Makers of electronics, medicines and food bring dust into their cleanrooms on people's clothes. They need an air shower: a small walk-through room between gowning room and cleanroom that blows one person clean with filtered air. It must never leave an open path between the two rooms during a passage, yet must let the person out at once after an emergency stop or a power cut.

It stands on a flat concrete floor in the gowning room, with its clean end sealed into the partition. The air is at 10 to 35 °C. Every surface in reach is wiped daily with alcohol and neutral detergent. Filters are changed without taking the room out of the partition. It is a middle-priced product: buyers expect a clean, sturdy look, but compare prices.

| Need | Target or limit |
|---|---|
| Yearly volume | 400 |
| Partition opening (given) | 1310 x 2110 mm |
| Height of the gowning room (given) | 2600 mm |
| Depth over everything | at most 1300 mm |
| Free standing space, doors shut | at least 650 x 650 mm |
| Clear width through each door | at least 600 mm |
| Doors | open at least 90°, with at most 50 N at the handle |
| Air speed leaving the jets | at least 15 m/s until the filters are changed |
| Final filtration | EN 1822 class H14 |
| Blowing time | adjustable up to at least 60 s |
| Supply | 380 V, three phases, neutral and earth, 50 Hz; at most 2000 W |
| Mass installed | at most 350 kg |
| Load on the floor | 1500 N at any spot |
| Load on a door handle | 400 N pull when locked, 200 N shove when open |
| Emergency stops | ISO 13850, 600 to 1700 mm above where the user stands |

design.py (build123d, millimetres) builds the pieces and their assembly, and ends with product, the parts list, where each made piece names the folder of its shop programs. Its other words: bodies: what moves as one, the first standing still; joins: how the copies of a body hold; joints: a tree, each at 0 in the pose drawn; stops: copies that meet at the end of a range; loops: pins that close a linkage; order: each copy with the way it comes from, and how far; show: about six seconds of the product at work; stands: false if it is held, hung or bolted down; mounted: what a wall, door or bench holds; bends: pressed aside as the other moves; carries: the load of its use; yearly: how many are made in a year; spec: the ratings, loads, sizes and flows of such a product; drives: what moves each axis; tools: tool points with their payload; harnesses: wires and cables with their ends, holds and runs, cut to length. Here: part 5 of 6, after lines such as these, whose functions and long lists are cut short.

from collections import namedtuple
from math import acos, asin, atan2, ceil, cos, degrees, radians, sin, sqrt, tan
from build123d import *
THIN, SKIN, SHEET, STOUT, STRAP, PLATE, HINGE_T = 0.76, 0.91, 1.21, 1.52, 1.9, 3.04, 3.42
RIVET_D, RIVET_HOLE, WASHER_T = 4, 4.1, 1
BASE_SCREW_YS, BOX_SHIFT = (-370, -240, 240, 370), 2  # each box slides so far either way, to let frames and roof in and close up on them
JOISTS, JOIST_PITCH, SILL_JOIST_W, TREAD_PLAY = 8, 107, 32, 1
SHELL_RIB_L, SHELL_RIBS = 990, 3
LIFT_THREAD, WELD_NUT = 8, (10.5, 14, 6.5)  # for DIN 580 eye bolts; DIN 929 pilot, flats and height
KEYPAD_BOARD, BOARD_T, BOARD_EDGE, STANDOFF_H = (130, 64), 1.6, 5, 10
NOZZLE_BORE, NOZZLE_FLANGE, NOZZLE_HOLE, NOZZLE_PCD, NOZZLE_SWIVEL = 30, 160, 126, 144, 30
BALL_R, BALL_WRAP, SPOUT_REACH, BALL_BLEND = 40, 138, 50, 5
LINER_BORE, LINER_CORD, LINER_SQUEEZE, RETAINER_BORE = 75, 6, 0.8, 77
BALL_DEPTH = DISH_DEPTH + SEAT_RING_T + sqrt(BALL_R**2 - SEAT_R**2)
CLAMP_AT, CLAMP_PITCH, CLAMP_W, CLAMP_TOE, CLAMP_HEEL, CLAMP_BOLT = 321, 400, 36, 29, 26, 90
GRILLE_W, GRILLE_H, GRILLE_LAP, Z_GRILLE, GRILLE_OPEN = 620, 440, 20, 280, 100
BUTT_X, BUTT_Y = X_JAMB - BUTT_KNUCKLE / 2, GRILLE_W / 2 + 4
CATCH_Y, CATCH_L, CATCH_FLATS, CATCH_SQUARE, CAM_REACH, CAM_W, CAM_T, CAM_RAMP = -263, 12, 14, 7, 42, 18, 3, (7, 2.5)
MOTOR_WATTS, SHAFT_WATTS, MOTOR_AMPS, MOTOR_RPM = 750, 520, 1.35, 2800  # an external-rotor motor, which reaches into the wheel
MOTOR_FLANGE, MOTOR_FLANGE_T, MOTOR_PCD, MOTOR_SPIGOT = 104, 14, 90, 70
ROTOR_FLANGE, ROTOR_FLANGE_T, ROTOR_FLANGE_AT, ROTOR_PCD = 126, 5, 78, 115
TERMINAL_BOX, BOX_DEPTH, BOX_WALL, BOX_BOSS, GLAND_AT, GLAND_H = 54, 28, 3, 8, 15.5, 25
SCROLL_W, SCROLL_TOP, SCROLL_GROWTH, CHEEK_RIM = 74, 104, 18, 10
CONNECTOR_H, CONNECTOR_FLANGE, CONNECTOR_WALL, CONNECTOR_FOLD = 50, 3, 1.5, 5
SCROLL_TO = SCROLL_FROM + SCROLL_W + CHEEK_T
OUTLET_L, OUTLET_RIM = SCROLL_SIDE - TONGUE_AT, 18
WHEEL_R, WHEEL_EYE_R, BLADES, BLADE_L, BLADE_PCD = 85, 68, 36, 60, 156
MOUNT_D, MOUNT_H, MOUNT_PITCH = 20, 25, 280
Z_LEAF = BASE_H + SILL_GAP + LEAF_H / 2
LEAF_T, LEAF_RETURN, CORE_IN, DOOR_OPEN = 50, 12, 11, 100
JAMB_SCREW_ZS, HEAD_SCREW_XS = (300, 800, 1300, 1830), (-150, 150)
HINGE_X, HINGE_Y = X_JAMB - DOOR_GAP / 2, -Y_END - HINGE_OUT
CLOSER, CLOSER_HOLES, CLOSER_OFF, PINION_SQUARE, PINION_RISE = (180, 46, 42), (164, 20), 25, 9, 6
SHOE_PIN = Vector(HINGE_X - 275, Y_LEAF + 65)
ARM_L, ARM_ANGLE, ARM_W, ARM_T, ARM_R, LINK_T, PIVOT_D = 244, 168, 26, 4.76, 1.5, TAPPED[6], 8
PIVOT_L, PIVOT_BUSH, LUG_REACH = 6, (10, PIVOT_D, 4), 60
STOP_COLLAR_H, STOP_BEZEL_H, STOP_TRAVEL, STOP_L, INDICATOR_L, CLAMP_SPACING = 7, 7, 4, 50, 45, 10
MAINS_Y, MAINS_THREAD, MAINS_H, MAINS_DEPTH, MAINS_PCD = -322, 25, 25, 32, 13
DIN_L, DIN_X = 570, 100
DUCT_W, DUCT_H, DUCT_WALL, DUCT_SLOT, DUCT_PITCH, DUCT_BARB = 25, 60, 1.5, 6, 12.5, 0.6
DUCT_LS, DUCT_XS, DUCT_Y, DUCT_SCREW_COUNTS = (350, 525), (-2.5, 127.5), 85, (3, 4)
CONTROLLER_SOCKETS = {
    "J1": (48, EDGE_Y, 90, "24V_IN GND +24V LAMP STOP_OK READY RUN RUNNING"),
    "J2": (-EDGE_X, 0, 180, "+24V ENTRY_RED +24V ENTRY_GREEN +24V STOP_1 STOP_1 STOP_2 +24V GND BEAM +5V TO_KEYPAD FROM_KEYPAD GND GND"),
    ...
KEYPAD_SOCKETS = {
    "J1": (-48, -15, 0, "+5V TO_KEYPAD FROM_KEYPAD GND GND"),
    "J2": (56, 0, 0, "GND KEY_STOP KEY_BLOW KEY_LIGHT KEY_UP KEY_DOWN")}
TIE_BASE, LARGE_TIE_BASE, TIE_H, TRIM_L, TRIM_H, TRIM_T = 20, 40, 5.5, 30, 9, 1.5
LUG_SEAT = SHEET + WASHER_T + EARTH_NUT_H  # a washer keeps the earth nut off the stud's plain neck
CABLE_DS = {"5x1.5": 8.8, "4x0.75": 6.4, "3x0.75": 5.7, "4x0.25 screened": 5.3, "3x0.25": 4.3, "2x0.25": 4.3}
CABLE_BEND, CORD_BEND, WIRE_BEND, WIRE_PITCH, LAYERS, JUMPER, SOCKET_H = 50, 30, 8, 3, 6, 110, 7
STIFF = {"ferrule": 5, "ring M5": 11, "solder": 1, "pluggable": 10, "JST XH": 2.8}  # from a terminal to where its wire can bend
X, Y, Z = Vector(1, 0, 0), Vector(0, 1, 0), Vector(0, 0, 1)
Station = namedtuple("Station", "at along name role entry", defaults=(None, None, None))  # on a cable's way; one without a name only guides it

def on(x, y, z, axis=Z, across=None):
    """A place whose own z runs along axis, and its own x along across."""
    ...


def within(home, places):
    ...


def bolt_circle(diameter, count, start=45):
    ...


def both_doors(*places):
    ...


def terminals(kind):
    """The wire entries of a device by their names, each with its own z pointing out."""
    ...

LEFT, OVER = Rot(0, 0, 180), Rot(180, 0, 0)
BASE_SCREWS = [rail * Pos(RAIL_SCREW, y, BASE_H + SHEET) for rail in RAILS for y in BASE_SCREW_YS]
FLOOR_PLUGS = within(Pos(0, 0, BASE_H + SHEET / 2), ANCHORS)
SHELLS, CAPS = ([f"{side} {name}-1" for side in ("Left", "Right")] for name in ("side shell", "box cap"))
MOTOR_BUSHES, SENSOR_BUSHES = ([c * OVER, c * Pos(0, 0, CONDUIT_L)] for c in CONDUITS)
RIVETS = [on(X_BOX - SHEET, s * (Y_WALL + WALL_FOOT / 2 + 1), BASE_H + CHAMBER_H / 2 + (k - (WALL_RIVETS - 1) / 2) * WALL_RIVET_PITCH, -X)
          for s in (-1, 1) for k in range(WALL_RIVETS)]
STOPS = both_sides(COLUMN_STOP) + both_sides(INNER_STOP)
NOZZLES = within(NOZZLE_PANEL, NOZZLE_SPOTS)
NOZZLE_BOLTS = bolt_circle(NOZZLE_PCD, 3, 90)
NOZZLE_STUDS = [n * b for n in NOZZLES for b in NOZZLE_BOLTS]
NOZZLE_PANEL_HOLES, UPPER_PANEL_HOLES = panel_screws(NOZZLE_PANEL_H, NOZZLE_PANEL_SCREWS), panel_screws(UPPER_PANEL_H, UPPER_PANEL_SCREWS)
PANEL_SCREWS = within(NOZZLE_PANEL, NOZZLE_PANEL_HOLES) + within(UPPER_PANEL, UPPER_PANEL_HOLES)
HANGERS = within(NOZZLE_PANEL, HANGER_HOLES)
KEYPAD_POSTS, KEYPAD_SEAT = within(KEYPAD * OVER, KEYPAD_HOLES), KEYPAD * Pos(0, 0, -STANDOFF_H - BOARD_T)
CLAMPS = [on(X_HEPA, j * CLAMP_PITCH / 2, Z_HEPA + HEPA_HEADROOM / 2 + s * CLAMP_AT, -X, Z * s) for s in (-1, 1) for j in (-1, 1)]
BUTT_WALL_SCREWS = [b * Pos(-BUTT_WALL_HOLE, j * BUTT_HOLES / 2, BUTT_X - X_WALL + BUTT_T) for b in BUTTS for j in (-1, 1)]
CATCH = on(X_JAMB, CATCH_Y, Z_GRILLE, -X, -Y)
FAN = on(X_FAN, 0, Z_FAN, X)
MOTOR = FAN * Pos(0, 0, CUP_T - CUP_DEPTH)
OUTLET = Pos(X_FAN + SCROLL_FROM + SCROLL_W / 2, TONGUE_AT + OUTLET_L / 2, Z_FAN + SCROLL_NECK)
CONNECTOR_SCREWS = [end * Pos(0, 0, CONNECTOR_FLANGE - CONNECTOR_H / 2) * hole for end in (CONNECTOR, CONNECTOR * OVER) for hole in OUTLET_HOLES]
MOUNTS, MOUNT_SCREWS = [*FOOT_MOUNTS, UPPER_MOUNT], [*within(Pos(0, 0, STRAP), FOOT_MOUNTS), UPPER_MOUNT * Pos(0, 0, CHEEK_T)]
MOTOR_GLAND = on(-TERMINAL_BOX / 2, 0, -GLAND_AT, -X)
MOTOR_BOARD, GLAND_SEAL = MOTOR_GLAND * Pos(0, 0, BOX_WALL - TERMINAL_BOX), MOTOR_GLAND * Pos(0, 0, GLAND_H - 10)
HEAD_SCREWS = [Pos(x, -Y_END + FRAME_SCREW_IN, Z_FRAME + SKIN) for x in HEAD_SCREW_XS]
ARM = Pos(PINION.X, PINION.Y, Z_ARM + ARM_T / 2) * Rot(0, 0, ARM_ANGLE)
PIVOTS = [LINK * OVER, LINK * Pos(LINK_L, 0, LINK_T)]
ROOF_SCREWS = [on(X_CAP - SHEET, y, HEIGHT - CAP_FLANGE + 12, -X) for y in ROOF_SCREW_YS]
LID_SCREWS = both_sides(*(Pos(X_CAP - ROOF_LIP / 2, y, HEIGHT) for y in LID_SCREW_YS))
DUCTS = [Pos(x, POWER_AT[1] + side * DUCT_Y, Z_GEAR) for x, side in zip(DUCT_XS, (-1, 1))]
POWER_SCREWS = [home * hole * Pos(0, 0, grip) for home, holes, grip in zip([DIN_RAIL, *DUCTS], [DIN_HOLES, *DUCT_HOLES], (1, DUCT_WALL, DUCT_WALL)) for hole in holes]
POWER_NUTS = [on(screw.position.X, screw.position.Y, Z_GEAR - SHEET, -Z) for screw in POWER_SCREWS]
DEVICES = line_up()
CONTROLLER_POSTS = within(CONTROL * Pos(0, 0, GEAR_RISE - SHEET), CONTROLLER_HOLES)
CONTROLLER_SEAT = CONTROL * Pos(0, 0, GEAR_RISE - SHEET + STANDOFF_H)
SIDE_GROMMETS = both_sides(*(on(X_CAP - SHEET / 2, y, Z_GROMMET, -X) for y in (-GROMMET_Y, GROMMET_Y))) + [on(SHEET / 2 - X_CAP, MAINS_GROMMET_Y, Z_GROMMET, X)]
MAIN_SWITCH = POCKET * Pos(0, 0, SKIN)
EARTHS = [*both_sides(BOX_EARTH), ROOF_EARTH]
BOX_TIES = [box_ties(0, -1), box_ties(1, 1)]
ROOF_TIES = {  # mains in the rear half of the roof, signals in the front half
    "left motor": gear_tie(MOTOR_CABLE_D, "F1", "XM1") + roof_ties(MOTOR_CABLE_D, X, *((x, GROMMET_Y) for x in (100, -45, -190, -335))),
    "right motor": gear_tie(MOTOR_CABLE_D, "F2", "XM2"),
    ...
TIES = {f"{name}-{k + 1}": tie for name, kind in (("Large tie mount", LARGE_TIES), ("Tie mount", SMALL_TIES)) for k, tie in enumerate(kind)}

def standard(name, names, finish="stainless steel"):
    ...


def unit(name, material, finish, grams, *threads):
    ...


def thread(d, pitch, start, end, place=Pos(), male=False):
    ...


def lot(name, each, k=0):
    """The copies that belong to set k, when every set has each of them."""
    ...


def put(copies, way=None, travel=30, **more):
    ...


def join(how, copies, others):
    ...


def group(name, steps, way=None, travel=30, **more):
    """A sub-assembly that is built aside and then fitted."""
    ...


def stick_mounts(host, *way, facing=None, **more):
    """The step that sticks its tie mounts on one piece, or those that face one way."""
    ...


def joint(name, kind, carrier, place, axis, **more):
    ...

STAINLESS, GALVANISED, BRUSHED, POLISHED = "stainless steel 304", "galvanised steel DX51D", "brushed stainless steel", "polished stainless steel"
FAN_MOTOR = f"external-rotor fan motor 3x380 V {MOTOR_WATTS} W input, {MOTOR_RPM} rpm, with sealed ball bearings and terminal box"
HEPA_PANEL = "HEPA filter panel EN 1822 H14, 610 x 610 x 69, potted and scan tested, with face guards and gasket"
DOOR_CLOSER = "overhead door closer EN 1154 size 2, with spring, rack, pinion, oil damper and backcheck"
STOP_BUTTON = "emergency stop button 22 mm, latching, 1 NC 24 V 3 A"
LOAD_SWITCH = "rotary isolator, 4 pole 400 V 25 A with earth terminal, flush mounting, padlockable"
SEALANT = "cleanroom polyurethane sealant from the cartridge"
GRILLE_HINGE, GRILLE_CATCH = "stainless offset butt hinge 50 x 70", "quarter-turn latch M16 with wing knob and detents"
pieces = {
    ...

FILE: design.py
    **standard("ISO4032 M5", "Earth nut, Lug nut"),
    **standard("ISO4032 M6", "Clamp nut"),
    **standard("DIN1587 M6", "Hanger nut"),
    **standard("ISO4035 M16x1", "Catch nut"),
    **standard("ISO7089 M5", "Jamb washer, Head washer, Roof washer, Earth washer"),
    **standard("ISO7089 M6", "Hanger washer"),
    **standard("ISO7045 M3x6", "Board screw"),
    **standard("ISO7380 M4x6", "Wheel screw"),
    **standard("ISO7380 M4x8", "Panel screw, Grille hinge door screw, Connector screw, Lamp screw"),
    **standard("ISO7380 M4x10", "Grille hinge wall screw, Cam screw, Lid screw, Power plate screw, Main switch screw"),
    **standard("ISO7380 M5x12", "Pinion screw"),
    **standard("ISO10642 M5x20", "Shoe screw"),
    **standard("ISO7380 M6x12", "Motor screw, Buffer screw"),
    **standard("ISO4762 M4x40", "Lock screw"),
    **standard("ISO4762 M5x8", "Cup screw"),
    **standard("ISO4762 M5x16", "Jamb screw, Head screw, Roof screw, Closer screw"),
    **standard("ISO4762 M6x8", "Mount screw"),
    **standard("ISO4762 M6x70", "Handle bolt"),
    **standard("ISO4026 M5x12", "Handle set screw"),
    **standard(f"ISO4026 M{LIFT_THREAD}x10", "Blanking screw"),
    **standard("ISO10642 M4x10", "Hinge screw"),
    **standard("ISO10642 M6x20", "Armature screw"),
    **standard("ISO7380 M5x10", "Base screw"),
    **standard(f"RIVET {RIVET_D}x{SHEET + SKIN:g}", "Wall rivet"),
    "Nozzle O-ring": unit(f"O-ring of closed-cell silicone sponge, {LINER_BORE} x {LINER_CORD}", "foam", "white foam", 2),
    "Lifting nut": unit(f"DIN 929 weld nut M{LIFT_THREAD}", STAINLESS, "stainless steel", 6, thread(LIFT_THREAD, 1.25, -0.9, WELD_NUT[2])),
    "Cam washer": unit("ISO 7093 large washer 4.3 x 12 x 1", STAINLESS, "stainless steel", 0.8),
    "Clamp bolt": unit(f"ring-projection weld screw M6 x {CLAMP_BOLT}", STAINLESS, "stainless steel", 19, thread(6, 1, 0, -CLAMP_BOLT, male=True)),

    "Motor stator": unit(FAN_MOTOR, "steel", "grey paint", 2600, *(thread(6, 1, 0, 12, p) for p in bolt_circle(MOTOR_PCD, 4)), thread(16, 1.5, 0, -BOX_BOSS, MOTOR_GLAND)),
    "Motor rotor": unit(FAN_MOTOR, "steel", "black paint", 2000, *(thread(4, 0.7, ROTOR_FLANGE_AT, ROTOR_FLANGE_AT - ROTOR_FLANGE_T, p) for p in bolt_circle(ROTOR_PCD, 4))),
    "Blower mount": unit("anti-vibration mount 20 x 25, 40 Shore A, 25 N/mm, M6 male and female", "rubber NR", "black rubber", 20,
                         thread(6, 1, 0, -8), thread(6, 1, -MOUNT_H, -MOUNT_H - 10, male=True)),
    "Outlet connector": unit(f"flanged flexible fan connector {OUTLET_L} x {SCROLL_W} x {CONNECTOR_H}, EPDM on steel frames", "rubber EPDM", "black rubber", 210),
    "HEPA frame": unit(HEPA_PANEL, "aluminium", "aluminium", 1400),
    "HEPA filter pack": unit(HEPA_PANEL, "paper", "white paper", 2200),  # glass fibre and potting
    "HEPA gasket": unit(HEPA_PANEL, "foam", "grey foam", 20),
    "Prefilter mat": unit("washable polyester filter media, G4, 457 x 357 x 12", "felt", "white felt", 60),  # polyester fleece
    "Prefilter mesh": unit("welded wire mesh 50 x 50 x 1.6, galvanised, cut to size", "steel", "zinc steel", 100),
    "Entry core": unit("paper honeycomb core 48.5 thick, cut to size", "card", "card", 1100),
    "Exit core": unit("paper honeycomb core 48.5 thick, cut to size, other hand", "card", "card", 1100),
    "Pane": unit("toughened glass pane 400 x 1068 x 4", "glass", "#484c4c clear glass", 4260),
    "Setting block": unit("glazier's setting block 50 x 4 x 5, 85 Shore A", "silicone", "black rubber", 1.2),
    "Grille hinge wall leaf": unit(GRILLE_HINGE, STAINLESS, POLISHED, 42),
    "Grille hinge door leaf": unit(GRILLE_HINGE, STAINLESS, POLISHED, 56),
    "Catch body": unit(GRILLE_CATCH, "zinc", "chrome", 17, thread(16, 1, 0, -CATCH_L, male=True)),
    "Catch knob": unit(GRILLE_CATCH, "zinc", "chrome", 20, thread(4, 0.7, 0.1 - CATCH_L - CAM_T, 9 - CATCH_L)),
    "Catch cam": unit("cranked cam for a quarter-turn latch, 42 long", STAINLESS, "stainless steel", 20),
    "Closer body": unit(DOOR_CLOSER, "aluminium", "silver paint", 850),
    "Closer pinion": unit(DOOR_CLOSER, "steel", "steel", 75, thread(5, 0.8, ARM_T - 0.5, -10, Pos(0, 0, CLOSER[1] / 2 + PINION_RISE))),
    "Closer buffer": unit("polyurethane buffer ring 30 x 18.8 x 7.5, 90 Shore A", "rubber PU", "black rubber", 3.9),
    "Pinion washer": unit("ISO 7093 large washer 5.3 x 15 x 1", STAINLESS, "stainless steel", 1.2),
    "Pivot bush": unit("wrapped bronze bush, PTFE lined, 8 x 10 x 4", "phosphor bronze", "bronze", 0.9),
    "Pivot screw": unit("DIN 923 shoulder screw M6 x 6, hardened, with locking patch", "stainless steel 420", "stainless steel", 7, thread(6, 1, 0, -9, male=True)),
    "Lock magnet": unit("magnetic lock 24 V 6 W, 1800 N, with leads", "aluminium", "aluminium", 900),
    "Lock cover": unit("moulded cover of closed-cell silicone sponge with a smooth skin, 182 x 39 x 51", "foam", "white foam", 46),
    "Sill strip": unit("self-adhesive slip-resistant strip 750 x 80 x 1, embossed, without grit", "rubber PU", "black rubber", 72),
    "Armature": unit("armature plate 130 x 33 x 11 with guide pins", "steel", "zinc steel", 360),
    "Armature washer": unit("rubber washer 6.2 x 18 x 2.4", "rubber EPDM", "black rubber", 0.6),
    "Door switch": unit("snap-in reed switch 10 x 20 for steel frames, 24 V, with leads", "ABS", "white plastic", 5),
    "Door switch magnet": unit("snap-in magnet 10 x 20 for steel doors, in a plastic case", "ABS", "white plastic", 6),
    "Red indicator": unit("LED indicator 22 mm, red, 24 V 0.5 W", "PC", "#8e1420 plastic", 20, thread(22, 1, 0, -16, male=True)),
    "Green indicator": unit("LED indicator 22 mm, green, 24 V 0.5 W", "PC", "#12704a plastic", 20, thread(22, 1, 0, -16, male=True)),
    "Indicator nut": unit("panel nut M22x1", "PA6", "black plastic", 2, thread(22, 1, 0, 6)),
    "Stop nut": unit("panel nut M22x1, metal", "zinc", "zinc steel", 9, thread(22, 1, 0, 6)),
    "Stop switch": unit(STOP_BUTTON, "PA6", "black plastic", 35, thread(22, 1, 0, -STOP_COLLAR_H - 12, male=True)),
    "Stop mushroom": unit(STOP_BUTTON, "PA6", "#c0392b plastic", 15),
    "Stop collar": unit("yellow legend collar 60 mm", "ABS", "#e6c440 plastic", 10),
    "Beam emitter": unit("infrared through-beam sensor M18, emitter, 24 V 0.5 W", "ABS", "black plastic", 25, thread(18, 1, 0, -30, male=True)),
    "Beam receiver": unit("infrared through-beam sensor M18, receiver, PNP dark-on, 24 V 0.5 W", "ABS", "black plastic", 25, thread(18, 1, 0, -30, male=True)),
    "Beam nut": unit("panel nut M18x1", "PA6", "black plastic", 1, thread(18, 1, 0, 4)),
    "Ceiling lamp": unit("recessed cleanroom LED panel lamp 290 x 290, 220 V 21 W, with driver", "aluminium", "white plastic", 750),
    "Speaker": unit("loudspeaker 66 mm, 8 ohm 3 W", "steel", "black paint", 110),
    "Keypad": unit("membrane keypad 170 x 80, five keys, self-adhesive", "PET", "#2c2940 plastic", 18),
    "DIN rail": unit(f"DIN rail 35 x 7.5, {DIN_L} long", "steel", "zinc steel", 205),
    "Front duct": unit(f"slotted wiring duct 25 x 60, {DUCT_LS[0]} long", "PVC", "grey plastic", 70),
    "Rear duct": unit(f"slotted wiring duct 25 x 60, {DUCT_LS[1]} long", "PVC", "grey plastic", 105),
    "Front duct cover": unit(f"wiring duct cover 25, {DUCT_LS[0]} long", "PVC", "grey plastic", 27),
    "Rear duct cover": unit(f"wiring duct cover 25, {DUCT_LS[1]} long", "PVC", "grey plastic", 40),
    "End stop": unit("end stop for DIN rail 35", "PA6 V0", "grey plastic", 10),
    "Supply terminals": unit("terminal block, 4 x 2.5 mm2 and earth, 500 V", "PA6 V0", "grey plastic", 45),
    "Lamp terminals": unit("terminal block, 2 x 2.5 mm2 and earth, 500 V", "PA6 V0", "grey plastic", 30),
    "Control terminals": unit("terminal block, 7 x 2.5 mm2, 500 V", "PA6 V0", "#e08a2e plastic", 56),
    "Blower terminals": unit("terminal block, 3 x 2.5 mm2, 500 V", "PA6 V0", "grey plastic", 24),
    "Neutral terminals": unit("neutral terminal block, 3 x 2.5 mm2, bridged, 500 V", "PA6 V0", "#3f74c4 plastic", 28),
    "Motor earth terminals": unit("earth terminal block, 3 x 2.5 mm2", "PA6 V0", "#8fb82e plastic", 42),
    "Lamp relay": unit("rail relay, 1 NO 230 V 6 A, coil 24 V 0.5 W", "PA6 V0", "light grey plastic", 70),
    "Earth terminals": unit("earth terminal block, 5 x 2.5 mm2", "PA6 V0", "#8fb82e plastic", 70),
    "Mains inlet": unit("mains inlet M25, installation coupler EN 61535, 5 pole 400 V 20 A", "PA6 V0", "black plastic", 35, thread(MAINS_THREAD, 1.5, 0, -12, male=True)),
    "Inlet nut": unit("lock nut M25x1.5", "PA6", "black plastic", 3, thread(MAINS_THREAD, 1.5, 0, 6)),
    "Main switch": unit(LOAD_SWITCH, "PA6 V0", "#e6c440 plastic", 210),
    "Main switch knob": unit(LOAD_SWITCH, "PA6 V0", "#c0392b plastic", 25),
    "Main breaker": unit("circuit breaker, 4 pole C10, 400 V", "PA6 V0", "light grey plastic", 420),
    "Branch breaker": unit("circuit breaker, 1 pole C6, 230 V", "PA6 V0", "light grey plastic", 105),
    "DC supply": unit("rail power supply 220 V to 24 V 60 W", "PC V0", "dark grey plastic", 190),
    "Fuse holder": unit("rail fuse holder with fuse 2 A", "PA6 V0", "light grey plastic", 60),
    "Contactor": unit("contactor 3 pole 9 A AC-3 with 1 NO auxiliary contact, coil 24 V 3 W with suppressor, clamps for two wires", "PA6 V0", "grey plastic", 330),
    "Overload relay": unit("thermal overload relay 1 to 1.6 A, on a rail base, clamps for two wires", "PA6 V0", "grey plastic", 150),
    "Motor gland": unit("cable gland M16x1.5 for cable 5 to 8", "brass", "nickel", 25, thread(16, 1.5, 0, -BOX_BOSS, male=True)),
    "Side grommet": unit("open grommet 25 x 19 for 1.2 sheet", "rubber EPDM", "black rubber", 2),
    "Header grommet": unit("open grommet 25 x 19 for 0.9 sheet", "rubber EPDM", "black rubber", 2),
    "Floor plug": unit("blind grommet 25 for 1.2 sheet", "rubber EPDM", "black rubber", 2.5),
    "Conduit bush": unit("slit sealing grommet for 25 mm conduit, cable 6.5", "rubber EPDM", "black rubber", 5),
    "Sensor bush": unit("slit sealing grommet for 25 mm conduit, cable 4.5", "rubber EPDM", "black rubber", 5),
    "Stop grommet": unit("sealing grommet for a hole of 12, cable 3 to 5", "rubber EPDM", "black rubber", 1),
    "Tie mount": unit("self-adhesive cable tie mount 20 x 20", "PA6", "white plastic", 0.9),
    "Large tie mount": unit("self-adhesive cable tie mount 40 x 40", "PA6", "white plastic", 3),
    "Edge trim": unit(f"edge protector for 2 mm sheet, {TRIM_L} long", "rubber EPDM", "black rubber", 1.2),
    "Seam sealant": unit(f"{SEALANT}, 25 ml", "rubber PU", "grey rubber", 31),
    "Lip sealant": unit(f"{SEALANT}, 90 ml", "rubber PU", "grey rubber", 110),
    "Seat sealant": unit(f"{SEALANT}, 170 ml", "rubber PU", "grey rubber", 205),
    "Edge adhesive": unit("gap-filling polyurethane adhesive from the cartridge, 40 ml", "rubber PU", "grey rubber", 46),
    "Chamber sealant": unit(f"{SEALANT}, 210 ml", "rubber PU", "grey rubber", 250),
    "Glazing sealant": unit("neutral structural glazing silicone from the cartridge, 130 ml", "silicone", "black rubber", 160),
    "Indicator tag": unit("self-adhesive legend label 48 x 17", "PET", "#2f6fb5 plastic", 0.5),
    "Rating plate": unit("self-adhesive rating label 127 x 90", "PET", "#dde2e8 plastic", 15),
    "Notice plate": unit("self-adhesive instruction label 149 x 82", "PET", "#1f6ac4 plastic", 8),
    "Pull sign": unit("self-adhesive pull label 33 x 53", "PET", "#3a9468 plastic", 0.7),
    "Warning sign": unit("self-adhesive warning label 33 x 53", "PET", "#ece36a plastic", 0.7),
}

bodies, joins, joints, stops, loops, lips, drives, flows = {"booth": []}, [], [], [], [], [], [], []

# Base: channels and tubes TIG welded in a jig; the tread lies on the joists
sills, rails, joists = lot("Sill", 2), lot("Base rail", 4), lot("Joist", JOISTS)
join("weld", rails, sills)
join("weld", joists, rails[::2])
join("rests", "Tread-1", joists)


def base_steps():
    thresholds = []
    for sill, joist in zip(sills, lot("Sill joist", 2)):
        join("weld", joist, sill)  # spot welds
        thresholds.append([put(sill), put(joist, -Z, 50)])
    steps = group("entry threshold", thresholds[0])
    for k, rail in enumerate(rails):
        nuts = lot("Base nut", len(BASE_SCREW_YS), k)
        join("press", nuts, rail)
        steps += group(f"rail {k + 1}", [put(rail), put(nuts, -Z, 10)], Y)
    return [*steps, put(joists, Z, 50), *group("exit threshold", thresholds[1], Y)]


def connector_steps(flange, way, out):
    """The screws of one flange of an outlet connector come in between its flanges, a pair from each end."""
    screws = list(zip(lot("Connector screw", 4, flange), CONNECTOR_SCREWS[4 * (flange % 2):]))
    return [put([screw for screw, p in screws if (p.position.Y - OUTLET.position.Y) * s > 0], path=[way * 12, Z.cross(out) * (30 * s), out * -250]) for s in (-1, 1)]

def blower_steps(k, side, turned, out):
    """One blower, built on the bench; out points away from the chamber."""
    def one(name):
        return f"{name}-{k + 1}"

    blades, feet, cheeks = lot("Fan blade", BLADES, k), lot("Blower foot", 2, k), [one("Motor cheek"), one("Inlet cheek")]
    join("press", lot("Cheek nut", 4, k), cheeks[0])
    join("weld", [one("Scroll wrapper"), one("Outlet flange")], cheeks)  # stitch welds, touched up with zinc
    join("weld", one("Outlet flange"), one("Scroll wrapper"))
    join("weld", feet[0], cheeks[0])  # spot welds
    join("weld", [feet[1], one("Inlet ring")], cheeks[1])  # spot welds
    join("weld", one("Inlet guard"), one("Inlet ring"))  # spot welds
    join("press", lot("Connector nut", 4, 2 * k), one("Outlet flange"))
    join("stake", blades, [one("Wheel disc"), one("Wheel ring")])  # the blades stand in a slotted jig while the ring goes on and the tabs are folded
    name, motor, screws = f"{side} blower", [one("Motor stator"), one("Motor rotor")], lot("Wheel screw", 4, k)
    bodies[name] = [*map(one, ("Motor rotor", "Wheel disc", "Wheel ring")), *blades, *screws]
    joint(name, "hinge", "booth", turned * FAN, out)
    torque = SHAFT_WATTS / radians(6 * MOTOR_RPM)
    drives.append({"joint": name, "by": motor, "rated": round(torque, 2), "speed": 6 * MOTOR_RPM, "brake": False, "peak": round(2 * torque, 1)})  # started direct on line
    wheel = [put(one("Wheel disc")), put(blades, out), put(one("Wheel ring"), out)]
    drive = [put(one("Motor cup")), put(motor, out, 110), put(lot("Motor screw", 4, k), -out), put(one("Motor gland"), out.cross(Z)),
             *group(f"{side} wheel", wheel, out, 60), put(screws, out, 80)]
    return [put(cheeks[0]), put(lot("Cheek nut", 4, k), out), put(feet[0], -out),
            put(one("Scroll wrapper"), out), *group(f"{side} inlet", [put(cheeks[1]), put(one("Inlet ring"), out), put(one("Inlet guard"), out), put(feet[1], out, 80)], out, 80),
            *group(f"{side} outlet", [put(one("Outlet flange")), put(lot("Connector nut", 4, 2 * k), -Z)], Z),
            *group(f"{side} drive", drive, -out, 150), put(lot("Cup screw", 4, k), -out), put(one("Outlet connector"), Z), *connector_steps(2 * k, Z, out)]


def nozzle_panel_steps(k, side, turned, out):
    panel, gasket, ribs = f"Nozzle panel-{k + 1}", f"Nozzle panel gasket-{k + 1}", lot("Panel rib", 2, k)
    dishes, seats, balls, liners, retainers = (lot(name, len(NOZZLES), k) for name in ("Nozzle dish", "Nozzle seat", "Nozzle ball", "Nozzle O-ring", "Nozzle retainer"))
    join("weld", ribs, panel)  # spot welds
    join("glue", gasket, panel)
    steps, cups = [put(panel), put(ribs, out)], []
    for n, (place, dish, ball, liner, retainer) in enumerate(zip(NOZZLES, dishes, balls, liners, retainers)):
        name, studs = f"{side} nozzle {n + 1}", lot("Nozzle stud", len(NOZZLE_BOLTS), k * len(NOZZLES) + n)
        join("press", studs, dish)
        join("glue", liner, retainer)  # neutral silicone adhesive all round, cured before the ball goes in
        bodies[name] = [ball]
        joint(name, "ball", "booth", turned * place * Pos(0, 0, -BALL_DEPTH), -out, range=[-NOZZLE_SWIVEL, NOZZLE_SWIVEL], holds_by=[liner, ball])
        steps += group(f"{side} dish {n + 1}", [put(dish), put(studs, -out)], -out, 40)
        cups += group(f"{side} retainer {n + 1}", [put(retainer), put(liner, -out, 70)], out, 90)
    return steps + [put(seats, out), put(balls, out, 70), *cups, put(lot("Nozzle nut", len(NOZZLE_STUDS), k), out), put(gasket, out)]


def filter_steps(media, bars, out, *supports):
    """Four bars bonded round a filter's media and what supports it."""
    join("glue", bars, media)
    join("glue", bars[:2], bars[2:])
    return [put(media), *(put(support, out) for support in supports), *(put(bar, way) for bar, way in zip(bars, (Z.cross(out), out.cross(Z), Z, -Z)))]


def grille_steps(k, side, turned, out):
    def one(name):
        return f"{name}-{k + 1}"

    grille, guides, nuts, screws = one("Return grille"), lot("Prefilter guide", 3, k), lot("Grille nut", 4, k), lot("Grille hinge door screw", 4, k)
    bars, leaves = lot("Prefilter upright", 2, k) + lot("Prefilter crossbar", 2, k), lot("Grille hinge door leaf", 2, k)
    gaskets = [one("Grille gasket"), one("Prefilter gasket")]
    join("weld", guides, grille)  # spot welds
    join("press", nuts, grille)
    join("glue", gaskets, grille)
    join("rests", bars[3], guides[2])
    door, catch = f"{side} grille", f"{side} catch"
    bodies[door] = [grille, *guides, *nuts, *screws, *bars, *leaves, *gaskets, *map(one, ("Prefilter mat", "Prefilter mesh", "Catch body", "Catch nut"))]
    bodies[catch] = [*map(one, ("Catch knob", "Catch cam", "Cam washer", "Cam screw"))]
    joint(door, "hinge", "booth", turned * Pos(BUTT_X, BUTT_Y, Z_GRILLE), -Z, range=[0, GRILLE_OPEN], after={catch: 90}, holds_by=[one("Catch cam"), one("Inner wall")])
    joint(catch, "hinge", door, turned * CATCH, out, range=[0, 90], holds_by=[one("Catch body"), one("Catch knob")])
    steps = [put(grille), put(guides, out), put(nuts, out), put(gaskets, out),
             *(put(list(pair), -out) for pair in zip(leaves, lot("Grille hinge wall leaf", 2, k))), put(screws, -out),
             put([one("Catch body"), one("Catch knob")], -out), *(put(one(name), out) for name in ("Catch nut", "Catch cam", "Cam washer", "Cam screw")),
             *group(f"{side} prefilter", filter_steps(one("Prefilter mat"), bars, out, one("Prefilter mesh")), Z, GRILLE_H)]
    return [*group(f"{side} return", steps, path=[Z.cross(out) * 20, out * -100]), put(lot("Grille hinge wall screw", 4, k), -out, 60)]


def stop_steps(k, name, panel_out):
    switch, mushroom = f"Stop switch-{k + 1}", f"Stop mushroom-{k + 1}"
    join("glue", f"Stop collar-{k + 1}", SHELLS[k] if k < 2 else f"Inner wall-{k - 1}")  # bedded in sealant, which keeps the clean room's air in
    bodies[name] = [mushroom]
    joint(name, "slide", "booth", STOPS[k], -panel_out, range=[0, STOP_TRAVEL], holds_by=[switch, mushroom])
    return [put(f"Stop collar-{k + 1}", panel_out), put([switch, mushroom], panel_out, 60), put(f"Stop nut-{k + 1}", -panel_out, 50)]


def supply_steps():
    """Main switch and mains inlet go into the left box while it lies open."""
    switch = ["Main switch-1", "Main switch knob-1"]
    bodies["main switch"] = switch[1:]
    joint("main switch", "hinge", "booth", MAIN_SWITCH, X, range=[0, 90], holds_by=switch)
    return [put(switch, -X, 110), put(lot("Main switch screw", 4), -X, 60), put(lot("Main switch nut", 4), X, 110),
            stick_mounts(CAPS[0], path=[Z * -60, X * 250]), put("Mains inlet-1", Z, 40), put("Inlet nut-1", path=[Z * -60, X * 200])]


def side_steps(k, side, turned, out):
    """One side box: the steps that set it on the base, and those that later fit it out from the chamber."""
    def one(name):
        return f"{name}-{k + 1}"

    shell, cap, (floor, deck, upper, plate, wall) = SHELLS[k], CAPS[k], map(one, ("Box floor", "Deck", "Upper bulkhead", "Filter plate", "Inner wall"))
    conduits, uprights, brackets, lifting_nuts = (lot(name, 2, k) for name in ("Conduit", "Seat upright", "Lifting bracket", "Lifting nut"))
    ribs, seam_beads, lip_bead, seat_bead = lot("Shell rib", SHELL_RIBS, k), lot("Seam sealant", 3, k), one("Lip sealant"), one("Seat sealant")
    bushes, cradles = lot("Conduit bush", 2, k) + lot("Sensor bush", 2, k), lot("Filter cradle", 2, k)
    clamp_bolts, hangers, pockets = lot("Clamp bolt", len(CLAMPS), k), lot("Hanger stud", len(HANGERS), k), [] if k else ["Side pocket-1"]
    post, standoffs = one("Grille post"), lot("Panel standoff", len(PANEL_SCREWS), k)
    wall_nuts, roof_nuts, face = lot("Wall nut", len(BUTT_WALL_SCREWS), k), lot("Roof nut", len(ROOF_SCREWS), k), Z.cross(out)
    (*mounts, upper_mount), (*mount_screws, upper_screw), (*mount_nuts, stay_nut) = (lot(name, len(MOUNTS), k) for name in ("Blower mount", "Mount screw", "Mount nut"))
    stay, deck_nuts = one("Blower stay"), lot("Connector nut", 4, 2 * k + 1)
    # Spot welds, which draw each flange out to the skin as that lies on a flat electrode; regrained outside, and every seam and corner is then sealed
    join("weld", [floor, deck, upper, cap, plate, stay, *ribs], shell)
    join("weld", stay, deck)
    join("weld", [plate, *conduits], [deck, upper])  # spot welds, and TIG all round the conduits
    join("weld", pockets, shell)  # TIG, regrained outside
    join("weld", [*uprights, *cradles, *clamp_bolts], plate)  # spot welds; the bolts' ring welds are airtight
    join("weld", cradles, uprights)  # TIG at the corners
    join("weld", post, wall)  # spot welds
    for bracket, nut in zip(brackets, lifting_nuts):
        join("weld", [nut, cap], bracket)  # projection and spot welds
    join("glue", [floor, deck, upper], wall)  # polyurethane sealant
    join("glue", [*seam_beads, lip_bead, seat_bead, *lot("Indicator tag", 2, k)], shell)
    join("glue", seat_bead, plate)
    join("glue", lip_bead, wall)
    join("glue", one("HEPA gasket"), one("HEPA frame"))
    join("rests", one("HEPA frame"), cradles[0])
    for nuts, sheet in ((mount_nuts, floor), (stay_nut, stay), (deck_nuts, deck), (roof_nuts, cap), (standoffs + hangers, wall), (wall_nuts, post),
                        (one("Earth stud"), upper), (bushes[:2], conduits[0]), (bushes[2:], conduits[1])):
        join("press", nuts, sheet)
    flows.append({"of": "air", "bar": 0.01, "bore": NOZZLE_BORE, "in": (turned * FAN * Pos(0, 0, SCROLL_TO + 10)).position,
                  "out": (turned * NOZZLES[1] * Pos(0, 0, SPOUT_REACH - BALL_DEPTH - 3)).position})
    box = [put(shell), put(ribs, Z, 1300),
           *group(f"{side} deck", [put(deck), put(deck_nuts, Z), *group(f"{side} stay", [put(stay), put(stay_nut, out)], -Z)], -Z, 540),
           *group(f"{side} filter seat", [put(plate), put(clamp_bolts, out, 100), put(uprights, -out), put(cradles, -out, 100)], Z, 1600),
           *group(f"{side} bulkhead", [put(upper), put(one("Earth stud"), -Z), put(one("Earth washer"), Z), put(one("Earth nut"), Z)], Z, 420), put(conduits, Z, 1600),
           *group(f"{side} floor", [put(floor), put(mount_nuts, -Z)], -Z, 30), *(put(pocket, -out, 250) for pocket in pockets),
           *group(f"{side} cap", [put(cap), put(brackets, -Z, 40), put(lifting_nuts, -Z, 40), put(roof_nuts, out)], Z, 50),
           put(seam_beads, in_place="poured"), put(seat_bead, in_place="poured"), put(lot("Stop grommet", 2, k), Z),
           stick_mounts(shell, -out, 250, facing=-out), stick_mounts(shell, path=[face * -120, out * -150], facing=-face), put(mounts, Z), put(upper_mount, -out, 250),
           *group(f"{side} fan", blower_steps(k, side, turned, out), -out, 250),  # a hand holds the connector down as it passes under the deck
           put(mount_screws, Z, 100), put(upper_screw, -out, 250), *connector_steps(2 * k + 1, -Z, out), stick_mounts(deck, -out, 100),
           put([one("Red indicator"), one("Green indicator"), *lot("Indicator tag", 2, k)], face, 60), put(lot("Indicator nut", 2, k), -face, 50),
           *stop_steps(k, ("entry stop", "exit stop")[k], face), *([] if k else supply_steps()),
           *group(f"{side} wall", [put(wall), put(standoffs + hangers, out), *group(f"{side} post", [put(post), put(wall_nuts, out)], out),
                                   put(("Beam receiver-1", "Beam emitter-1")[k], -out, 60), put(one("Beam nut"), out, 50),
                                   *stop_steps(k + 2, f"{side} inner stop", -out)], -out, 80),
           put(lot("Wall rivet", len(RIVETS), k), -out), put(lip_bead, in_place="poured")]
    fitting = [put(bushes[::2], -Z, 10), put(bushes[1::2], Z, 10), put([*map(one, ("HEPA frame", "HEPA filter pack", "HEPA gasket"))], -out, 300),
               *(put(lot(name, 4, k), -out, 300) for name in ("Clamp sleeve", "Filter clamp", "Clamp nut")),
               *group(f"{side} nozzles", nozzle_panel_steps(k, side, turned, out), -out, 200), *(put(lot(name, 2, k), -out) for name in ("Hanger washer", "Hanger nut")),
               put(lot("Panel screw", len(PANEL_SCREWS), k)[:len(NOZZLE_PANEL_HOLES)], -out, 60), *grille_steps(k, side, turned, out)]
    # The base screws are tightened once the boxes have been closed up on frames and roof
    in_floor = list(zip(lot("Base screw", len(BASE_SCREWS), k) + lot("Floor plug", len(FLOOR_PLUGS), k), BASE_SCREWS + FLOOR_PLUGS))
    fixing = [put([copy for copy, p in in_floor if p.position.Y * s > 0], path=[Z * 15, face * (-100 * s), Z * 90, out * -400]) for s in (-1, 1)]
    return [*group(f"{side} box", box, Z, 50), *fixing, put(lot("Blanking screw", 2, k), Z)], fitting


def door_steps(k, end, out):
    """One door set: the steps that fit its frame, and those that hang its leaf; out points away from the chamber."""
    def one(name):
        return f"{name}-{k + 1}"

    def place(p):
        return both_doors(p)[k]

    lock_jamb, hinge_jamb, head, outer, inner, core = (f"{end.title()} {name}-1" for name in ("lock jamb", "hinge jamb", "head", "outer pan", "inner pan", "core"))
    (frame_flaps, leaf_flaps), (frame_backings, leaf_backings), (frame_screws, leaf_screws) = (
        (lot(name, each, 2 * k), lot(name, each, 2 * k + 1)) for name, each in (("Hinge flap", 3), ("Hinge backing", 3), ("Hinge screw", 9)))
    pins, bushes = lot("Hinge pin", 3, k), lot("Hinge bush", 3, k)
    (elbow_screw, shoe_screw), (elbow_bush, shoe_bush) = lot("Pivot screw", 2, k), lot("Pivot bush", 2, k)
    seals, gaskets, beds, panes, tubes, feet, sockets, collars, spacers, bolts, set_screws = (lot(name, 2, k) for name in (
        "Jamb seal", "Glazing gasket", "Glazing sealant", "Pane", "Handle tube", "Handle foot", "Handle socket", "Handle collar", "Handle spacer", "Handle bolt", "Handle set screw"))
    bars, backings = lot("Window upright", 2, k) + lot("Window crossbar", 2, k), [one("Closer backing"), one("Armature backing")]
    jamb_nuts = [lot("Jamb nut", len(JAMB_SCREW_ZS), 2 * k + n) for n in (0, 1)]
    soffit_backings, signs = [one("Shoe backing"), one("Lock backing")], [] if k else ["Pull sign-1", "Warning sign-1"]
    armature, buffer = [*map(one, ("Armature washer", "Armature", "Armature screw"))], [*map(one, ("Buffer sleeve", "Closer buffer"))]

    join("weld", [lock_jamb, hinge_jamb], head)  # TIG at the mitres
    join("glue", frame_backings, hinge_jamb)  # structural acrylic: the plates are too thick to weld to the sheet
    join("glue", soffit_backings, head)
    join("weld", feet, tubes[0])  # TIG, polished
    join("weld", sockets, tubes[1])
    join("press", lot("Head nut", 2, k), head)
    join("press", elbow_bush, one("Closer arm"))
    join("press", one("Closer buffer"), one("Buffer sleeve"))
    join("press", shoe_bush, one("Closer shoe"))
    join("snap", one("Door switch"), head)
    join("snap", one("Door switch magnet"), outer)
    join("glue", one("Head seal"), head)
    join("glue", one("Lock cover"), one("Lock magnet"))  # neutral silicone adhesive
    join("glue", one("Sill strip"), one("Sill"))
    join("glue", [core, *bars, one("Edge adhesive")], [outer, inner])  # polyurethane, cured in a press
    join("glue", backings, inner)
    join("glue", [one("Door sweep"), *leaf_backings], outer)
    join("glue", gaskets, bars)
    join("glue", signs, panes[0])
    for jamb, nuts, seal in zip((lock_jamb, hinge_jamb), jamb_nuts, seals):
        join("press", nuts, jamb)
        join("glue", seal, jamb)
    glazing = []
    for n, (gasket, bed, pane, way) in enumerate(zip(gaskets, beds, panes, (out, -out))):
        blocks = lot("Setting block", 2, 2 * k + n)
        join("glue", pane, [gasket, bed])
        join("glue", bed, bars + blocks)
        glazing += [put([gasket, *blocks], way), put(bed, in_place="poured"), put(pane, way)]
    halves = []
    for flap, insert, way in zip(frame_flaps + leaf_flaps, pins + bushes, 3 * [Z] + 3 * [-Z]):
        join("press", insert, flap)
        halves.append([put(flap), put(insert, way, 60)])

    door, arm, link = f"{end} door", f"{end} closer arm", f"{end} closer link"
    bodies[door] = [outer, inner, core, *leaf_flaps, *leaf_backings, *leaf_screws, *bushes, *bars, *gaskets, *beds, *lot("Setting block", 4, k), *panes, *tubes,
                    *feet, *sockets, *collars, *spacers, *bolts, *set_screws, *backings, *signs, *armature,
                    one("Edge adhesive"), one("Door sweep"), one("Door switch magnet"), one("Closer body"), *lot("Closer screw", 4, k)]
    bodies[arm] = [*map(one, ("Closer pinion", "Closer arm", "Pinion washer", "Pinion screw", "Buffer screw")), *buffer, elbow_bush]
    bodies[link] = [one("Closer link"), elbow_screw, shoe_screw]
    pivot, swing = place(Pos(HINGE_X, HINGE_Y, Z_LEAF)), out.cross(X)
    joint(door, "hinge", "booth", pivot, swing, range=[0, DOOR_OPEN], holds_by="hand")  # the closer's spring shuts it and the magnet locks it
    joint(arm, "hinge", door, place(ARM), swing)  # arm and link turn only as far as the door takes them
    joint(link, "hinge", "booth", place(PIVOTS[1] * Pos(0, 0, PIVOT_L - ARM_T / 2)), swing)
    loops.append({"between": [link, arm], "at": place(ARM * Pos(ARM_L, 0)).position, "axis": Z})
    lips.extend([seal, inner] for seal in (*seals, one("Head seal")))
    stops.extend([{"joint": door, "at": 0, "between": [one("Armature"), one("Lock magnet")]},
                  {"joint": door, "at": DOOR_OPEN, "between": [one("Closer link"), one("Closer buffer")]}])

    frame = [put(head), put(lot("Head nut", 2, k), -Z, 10),
             *group(f"{end} lock side", [put(lock_jamb), put(jamb_nuts[0], X, 10)], -Z, 60),
             *group(f"{end} hinge side", [put(hinge_jamb), put(jamb_nuts[1], -X, 10)], -Z, 60),
             put(soffit_backings, Z, 60), put(frame_backings, path=[X * 8, out * -24, X * 40]),  # glued once the frame is welded and passivated
             put([*seals], out, 60), put(one("Head seal"), out, 60), put(one("Door switch"), -Z),
             *(step for n in range(3) for step in group(f"{end} frame hinge {n + 1}", halves[n], -X, 30)), put(frame_screws, -X), put(one("Shoe packer"), -Z),
             *group(f"{end} shoe", [put(one("Closer shoe")), put(shoe_bush, Z)], -Z), put(one("Lock magnet"), -Z), put(lot("Shoe screw", 2, k) + lot("Lock screw", 2, k), -Z, 50),
             put(one("Lock cover"), -Z, 60)]
    linkage = [put(one("Closer arm")), put(elbow_bush, Z), *(put(piece, Z) for piece in buffer), put(one("Buffer screw"), -Z), put(one("Closer link"), Z), put(elbow_screw, -Z)]
    leaf = [put(outer), put(leaf_backings, -out, 60), put(core, -out, 60), *(put(bar, -out, 60) for bar in bars), put(spacers, -out, 60), put(one("Edge adhesive"), in_place="poured"),
            *group(f"{end} lining", [put(inner), put(backings, out)], -out, 30), put(one("Door switch magnet"), Z), put(one("Door sweep"), -Z),
            *glazing, *(put(sign, out) for sign in signs),
            *group(f"{end} outer handle", [put(tubes[0]), put(feet, -out)], out, 30), put(collars, -out), put(bolts, -out, 80),
            *group(f"{end} inner handle", [put(tubes[1]), put(sockets, out)], -out, 30), put(set_screws, X),
            *(step for n in range(3) for step in group(f"{end} leaf hinge {n + 1}", halves[3 + n], X, 30)), put(leaf_screws, X), *(put(piece, -out) for piece in armature),
            put([one("Closer body"), one("Closer pinion")], -out), put(lot("Closer screw", 4, k), -out),
            *group(f"{end} linkage", linkage, Z, 30), put(one("Pinion washer"), Z), put(one("Pinion screw"), Z)]
    jamb_screws = [put(lot(name, len(JAMB_SCREW_ZS), 2 * k + n), path=[way * 30, out * -220, way * -200])
                   for n, way in enumerate((-X, X)) for name in ("Jamb washer", "Jamb screw")]
    hanging = [put(one("Sill strip"), Z), *group(f"{end} leaf", leaf, Z, 50, turn={"at": pivot.position, "axis": swing, "angle": 90}), put(shoe_screw, path=[Z * 25, -place(Pos(SHOE_PIN)).position, Z * -100])]
    return [*group(f"{end} frame", frame, out, 100), *jamb_screws], hanging


ducts, duct_covers = ["Front duct-1", "Rear duct-1"], ["Front duct cover-1", "Rear duct cover-1"]


def roof_steps():
    """The power plate goes in last, once the screws and leads in the header behind it are done."""
    plate_nuts, standoffs = lot("Power plate nut", len(POWER_NUTS)), lot("Standoff", len(CONTROLLER_POSTS))
    row, headers = [device.copy for device in DEVICES.values()], ["Entry header-1", "Exit header-1"]
    pressed = [*lot("Lid nut", len(LID_SCREWS)), *lot("Lamp standoff", 4), *lot("Speaker stud", 4), *lot("Plate stud", 8), "Earth stud-3"]
    join("weld", headers, "Ceiling-1")  # spot welds
    join("press", pressed, "Ceiling-1")
    join("press", plate_nuts, "Power plate-1")
    join("press", standoffs, "Control plate-1")
    join("glue", [*lot("Edge trim", 2), "Lamp gasket-1"], "Ceiling-1")  # the trims with cyanoacrylate; the gasket is self-adhesive
    join("glue", "Chamber sealant-1", ["Ceiling-1", *lot("Inner wall", 2)])
    join("snap", row, "DIN rail-1")
    for duct, cover in zip(ducts, duct_covers):
        join("snap", cover, duct)
    power = [put("Power plate-1"), put(plate_nuts, -Z), put(["DIN rail-1", *ducts], Z), put(lot("Power plate screw", len(POWER_SCREWS)), Z, 80),
             stick_mounts("Power plate-1", Z), put(row, Z)]
    control = [put("Control plate-1"), put(standoffs, -Z), put("Controller board-1", Z), put(lot("Board screw", len(standoffs)), Z)]
    roof = [put("Ceiling-1"), put(pressed, -Z), put(headers[0], -Y), put(headers[1], Y), put(lot("Header grommet", 2), Z),
            put(lot("Edge trim", 2), Z), *(stick_mounts(header, Z) for header in headers), stick_mounts("Ceiling-1", path=[Z * 40, X * 30, Z * 100]),
            put("Speaker-1", Z), *group("control", control, Z, 120), put("Earth washer-3", Z), put([*lot("Speaker nut", 4), *lot("Plate nut", 4, 1), "Earth nut-3"], Z)]
    steps = group("roof", roof, Z, 160)
    for k, (inward, aft) in enumerate(((X, Y), (-X, -Y))):
        steps += [*(put(lot(name, len(ROOF_SCREWS), k), inward, 60) for name in ("Roof washer", "Roof screw")),
                  *(put(lot(name, len(HEAD_SCREWS), k), path=[Z * 80, aft * 90]) for name in ("Head washer", "Head screw")), put(lot("Side grommet", 2, k), inward, 50)]
    steps += [put("Side grommet-5", X, 50), *group("power", power, Z, 120), put(lot("Plate nut", 4), Z, 120)]
    return steps + [put("Lug nut-1", path=[Z * 100, X * 300]), put("Lug nut-2", path=[Z * 100, X * -300]), put("Lug nut-3", Z, 120), put("Chamber sealant-1", in_place="poured")]


def cover_steps():
    standoffs, screws = (lot(name, len(CONTROLLER_POSTS + KEYPAD_POSTS))[len(CONTROLLER_POSTS):] for name in ("Standoff", "Board screw"))
    join("press", standoffs, "Keypad panel-1")
    join("glue", ["Keypad-1", "Upper panel gasket-1"], "Keypad panel-1")
    join("glue", "Display window-1", "Keypad-1")
    join("glue", "Upper panel gasket-2", "Service panel-1")
    join("glue", "Rating plate-1", SHELLS[0])
    join("glue", "Notice plate-1", SHELLS[1])
    keypad = [put("Keypad panel-1"), put(standoffs, X), put("Keypad-1", X), put("Display window-1", -X), put("Keypad board-1", -X), put(screws, -X),
              put("Upper panel gasket-1", -X)]
    steps = []
    for k, (name, cover, inward) in enumerate((("keypad", keypad, X), ("service cover", [put("Service panel-1"), put("Upper panel gasket-2", X)], -X))):
        way = [inward * 120, Z * -200]
        steps += [*group(name, cover, path=way), put(lot("Panel screw", len(PANEL_SCREWS), k)[len(NOZZLE_PANEL_HOLES):], path=way)]
    return steps


(entry_frame, entry_leaf), (exit_frame, exit_leaf) = door_steps(0, "entry", -Y), door_steps(1, "exit", Y)
(left_box, left_fitting), (right_box, right_fitting) = side_steps(0, "left", LEFT, -X), side_steps(1, "right", Pos(), X)
order = [*base_steps(), *left_box, *right_box, put("Tread-1", Z, 50), *entry_frame, *exit_frame, *roof_steps(), *left_fitting, *right_fitting, *cover_steps(),
         *entry_leaf, *exit_leaf, put("Lamp gasket-1", Z), put("Ceiling lamp-1", Z), put(lot("Lamp screw", 4), Z), put(duct_covers, Z, 60),
         put("Roof lid-1", Z), put(lot("Lid screw", len(LID_SCREWS)), Z), put(["Rating plate-1", "Notice plate-1"], -Y)]


# ---------------------------------------------------------------- wiring
# 380 V 3N PE, 3.1 A: mains inlet, main switch, supply terminals X1, main breaker Q1, contactor K1, terminals X4, overload relays F1 and F2, blower motors.
# 220 V: breaker Q2, relay K2, terminals X2, ceiling lamp; breaker Q3, DC supply G1. 24 V, 1.2 A: fuse F3, controller.
# Its 0 V is earthed. Both locks and the contactor's coil lie on 0 V and are switched in their plus lead, so that a wire that chafes through
# starts nothing, locks nothing and bridges no stop button; once live, it shorts the supply, which cuts out or blows F3.
# The four stop buttons in series feed both locks and, through the overload contacts, the contactor's coil; its auxiliary contact reports that it has closed.
# The controller's sockets: J1 supply, lamp relay and contactor; J2 entry lamps, the left box's stop buttons, beam receiver and keypad;
# J3 exit lamps, the right box's stop buttons and beam emitter; J4 and J5 lock (0.25 A) and switch of each door; J6 speaker.
harnesses = []
ROOF_ON, BOXES_OPEN = "Side grommet-5", "Plate nut-4"  # before the power plate; after it, and before any panel
EARTH, PHASES = "green-yellow", ("brown", "black", "grey")


def wire_end(name, copy, by, place, **more):
    """A wire end at place, whose own z points out and whose own x runs along its pins."""
    plane = Plane(place)
    return Station(plane.origin + plane.z_dir * STIFF.get(by, 0), plane.z_dir, name, "ends",
                   {"on": copy, "by": by, "at": plane.origin, "out": plane.z_dir, "row": plane.x_dir, **more})


def clamps(mark, *names):
    """Ferrules in these terminals of a device."""
    copy, kind, home = DEVICES[mark]
    entries = within(home, [terminals(kind)[name] for name in names])
    span = entries[-1].position - entries[0].position
    return wire_end(f"{mark}:{names[0]}", copy, "ferrule", Pos(span / 2) * entries[0], pins={str(pin): entry.position for pin, entry in enumerate(entries, 1)})


def earth_lug(k):
    return wire_end("stud", f"Earth stud-{k + 1}", "ring M5", EARTHS[k] * Pos(0, 0, LUG_SEAT) * on(0, 0, 0, (-Y, Y, X)[k], Z))


def controller_plug(ref, **more):
    x, y, facing, _ = CONTROLLER_SOCKETS[ref]
    out = X.rotate(Axis.Z, facing)
    mouth = (CONTROLLER_SEAT * Pos(x, y, BOARD_T + SOCKET_H / 2)).position
    return Station(mouth + out * STIFF["JST XH" if ref == "J6" else "pluggable"], out, ref, "ends", {"board": "Controller board-1", "ref": ref, **more})


def keypad_plug(ref):
    behind_plug = KEYPAD_SEAT * Pos(*KEYPAD_SOCKETS[ref][:2], -SOCKET_H - STIFF["JST XH"])
    return Station(behind_plug.position, -X, "keypad", "ends", {"board": "Keypad board-1", "ref": ref})


def tied(way):
    return [Station(tie.at, tie.along, mount.lower(), "holds", {"tie": mount, "at": tie.at, "along": tie.along})
            for tie in way for mount in TIES if TIES[mount] is tie]


def gripped(copy, place, **more):
    plane = Plane(place)
    return Station(plane.origin, plane.z_dir, copy.lower(), "holds", {"by": copy, "at": plane.origin, "along": plane.z_dir, **more})


def bushed(name, k, places):
    """Both ends of a conduit, whose bushes go on after the cable is through."""
    return [gripped(bush, place, after=bush) for bush, place in zip(lot(name, 2, k), places)]


def bends(a, b):
    """The corners that lead from one station to the next: a jog between parallel ones, else a square turn, with any step taken on the longer leg."""
    way = b.at - a.at
    first, last = (s.along * way.dot(s.along) for s in (a, b))
    if abs(a.along.dot(b.along)) > 0.5:
        return [a.at + first / 4, b.at - last / 4] if (way - first).length > 1 else []
    if (way - first - last).length < 2:
        return [a.at + first]
    return [a.at + first, b.at - last / 4] if first.length < last.length else [a.at + first / 4, b.at - last]


def rounded(points, radius):
    """The start, middle and end of an arc at each corner of a line through points, and the length of that line."""
    legs = [b - a for a, b in zip(points, points[1:])]
    arcs, length = [], sum(leg.length for leg in legs)
    for corner, before, after in zip(points[1:], legs, legs[1:]):
        u, v, half = before.normalized(), after.normalized(), radians(before.get_angle(after)) / 2
        reach = min(radius * tan(half), 0.9 * before.length, 0.9 * after.length)
        arcs += [corner - u * reach, corner + (v - u).normalized() * reach * tan(half / 2), corner + v * reach]
        length -= 2 * reach * (1 - half / tan(half))
    return arcs, length


def run(radius, *stations, **more):
    """A run along stations, with the free length from each end or hold to the next. Single wires are dressed; cables lie in wide bends."""
    via, points, dressed = [stations[0].name], [stations[0].at], radius <= WIRE_BEND
    for a, b in zip(stations, stations[1:]):
        points += bends(a, b)
        if b.name:
            arcs, length = rounded([*points, b.at], radius)
            via += [ceil(round(length, 1)), *(points[1:] if dressed else arcs), b.name]
            points = [b.at]
    return stations, {"via": via, "dressed": dressed, **more}


def harness(name, after, runs, wires=(), cables=()):
    stations = [station for along, _ in runs for station in along]
    harnesses.append({"name": name, "after": after, **{role: {s.name: s.entry for s in stations if s.role == role} for role in ("ends", "holds")},
                      "runs": [laid for _, laid in runs], "wires": list(wires), "cables": list(cables)})


def cores(nets, colours, amps, first=1, last=1):
    """One conductor for each net, from pin first at one end and pin last at the other."""
    return [[net, str(first + n), str(last + n), colour, 0 if net == "PE" else amps] for n, (net, colour) in enumerate(zip(nets, colours))]


def from_controller(ref, first, colours, amps, last=1):
    return cores(CONTROLLER_SOCKETS[ref][3].split()[first - 1:], colours.split(), amps, first, last)


def singles(size, a, b, conductors):
    return [[net, f"{a.name}.{p}", f"{b.name}.{q}", f"{size} mm2 {colour}", amps] for net, p, q, colour, amps in conductors]


def cable(kind, a, b, conductors):
    return {"kind": f"{kind} cable", "d": CABLE_DS[kind], "from": a.name, "to": b.name, "cores": conductors}


def through_duct(k, n, terminal):
    """Where wire n passes the slot that is nearest to its terminal."""
    middle, first = DUCTS[k].position, DUCT_XS[k] - DUCT_LS[k] / 2
    wall = middle - terminal.along * (DUCT_W / 2)
    slot = min(max(1, round((terminal.at.X - first) / DUCT_PITCH)), DUCT_LS[k] / DUCT_PITCH - 1)
    return Station(Vector(first + slot * DUCT_PITCH, wall.Y, terminal.at.Z + (n % LAYERS - (LAYERS - 1) / 2) * WIRE_PITCH), Y)


def wire_duct(k, table):
    """Single wires from terminal to terminal, each in a lane of its own; a short jumper only dips into the duct."""
    runs, wires = [], []
    for size, colour, amps, net, *chain in map(str.split, table):
        for pair in zip(chain, chain[1:]):
            a, b = (clamps(*terminal.split(":")) for terminal in pair)
            inward, outward = (through_duct(k, len(runs), terminal) for terminal in (a, b))
            lane = (inward.at + outward.at) / 2 + a.along * (DUCT_W - (1 + len(runs) // LAYERS) * WIRE_PITCH)
            ducted = {"in": ducts[k]} if abs(a.at.X - b.at.X) > JUMPER else {}
            runs.append(run(WIRE_BEND, a, inward, Station(lane, X), outward, b, **ducted))
            wires += singles(size, a, b, cores([net], [colour], float(amps)))
    harness(("Front duct", "Rear duct")[k], "End stop-2", runs, wires)


def wire_motor(k, side, turned):
    """The cable to one blower, and beside it the earth lead of that side box."""
    roof, box = tied(ROOF_TIES[f"{side} motor"]), {name: tied(way) for name, way in BOX_TIES[k].items()}
    relay, earths, lug = clamps(f"F{k + 1}", "2", "4", "6"), clamps(f"XM{k + 1}", "1", "2"), earth_lug(k)
    bared = roof[0].at + Y * 2 * WIRE_BEND
    jacket = Station(bared, Y, "jacket", "ends", {"by": "strip", "at": bared, "along": Y})
    motor = wire_end("motor", f"Motor stator-{k + 1}", "ferrule", turned * MOTOR * MOTOR_BOARD, pitch=CLAMP_SPACING)
    lower, upper = bushed("Conduit bush", k, within(turned, MOTOR_BUSHES))
    conductors = cores([*(f"{phase}{k + 1}" for phase in "UVW"), "PE"], [*PHASES, EARTH], MOTOR_AMPS)
    harness(f"{side.title()} motor", BOXES_OPEN,
            [run(WIRE_BEND, relay, jacket), run(WIRE_BEND, earths, jacket), run(WIRE_BEND, *box["motor drop"], *box["earth"], lug),
             run(CABLE_BEND, jacket, *roof, Station(SIDE_GROMMETS[3 * k].position, X), *box["motor drop"], *box["motor"], upper),
             run(CABLE_BEND, upper, lower, **{"in": f"Conduit-{2 * k + 1}"}),
             run(CABLE_BEND, lower, *box["blower"], gripped(f"Motor gland-{k + 1}", turned * MOTOR * GLAND_SEAL), motor)],
            singles(0.75, relay, jacket, conductors[:3]) + singles(0.75, earths, jacket, cores(["PE"], [EARTH], 0, last=4))
            + singles(1.5, earths, lug, cores(["PE"], [EARTH], 0, 2)),
            [cable("4x0.75", jacket, motor, conductors)])
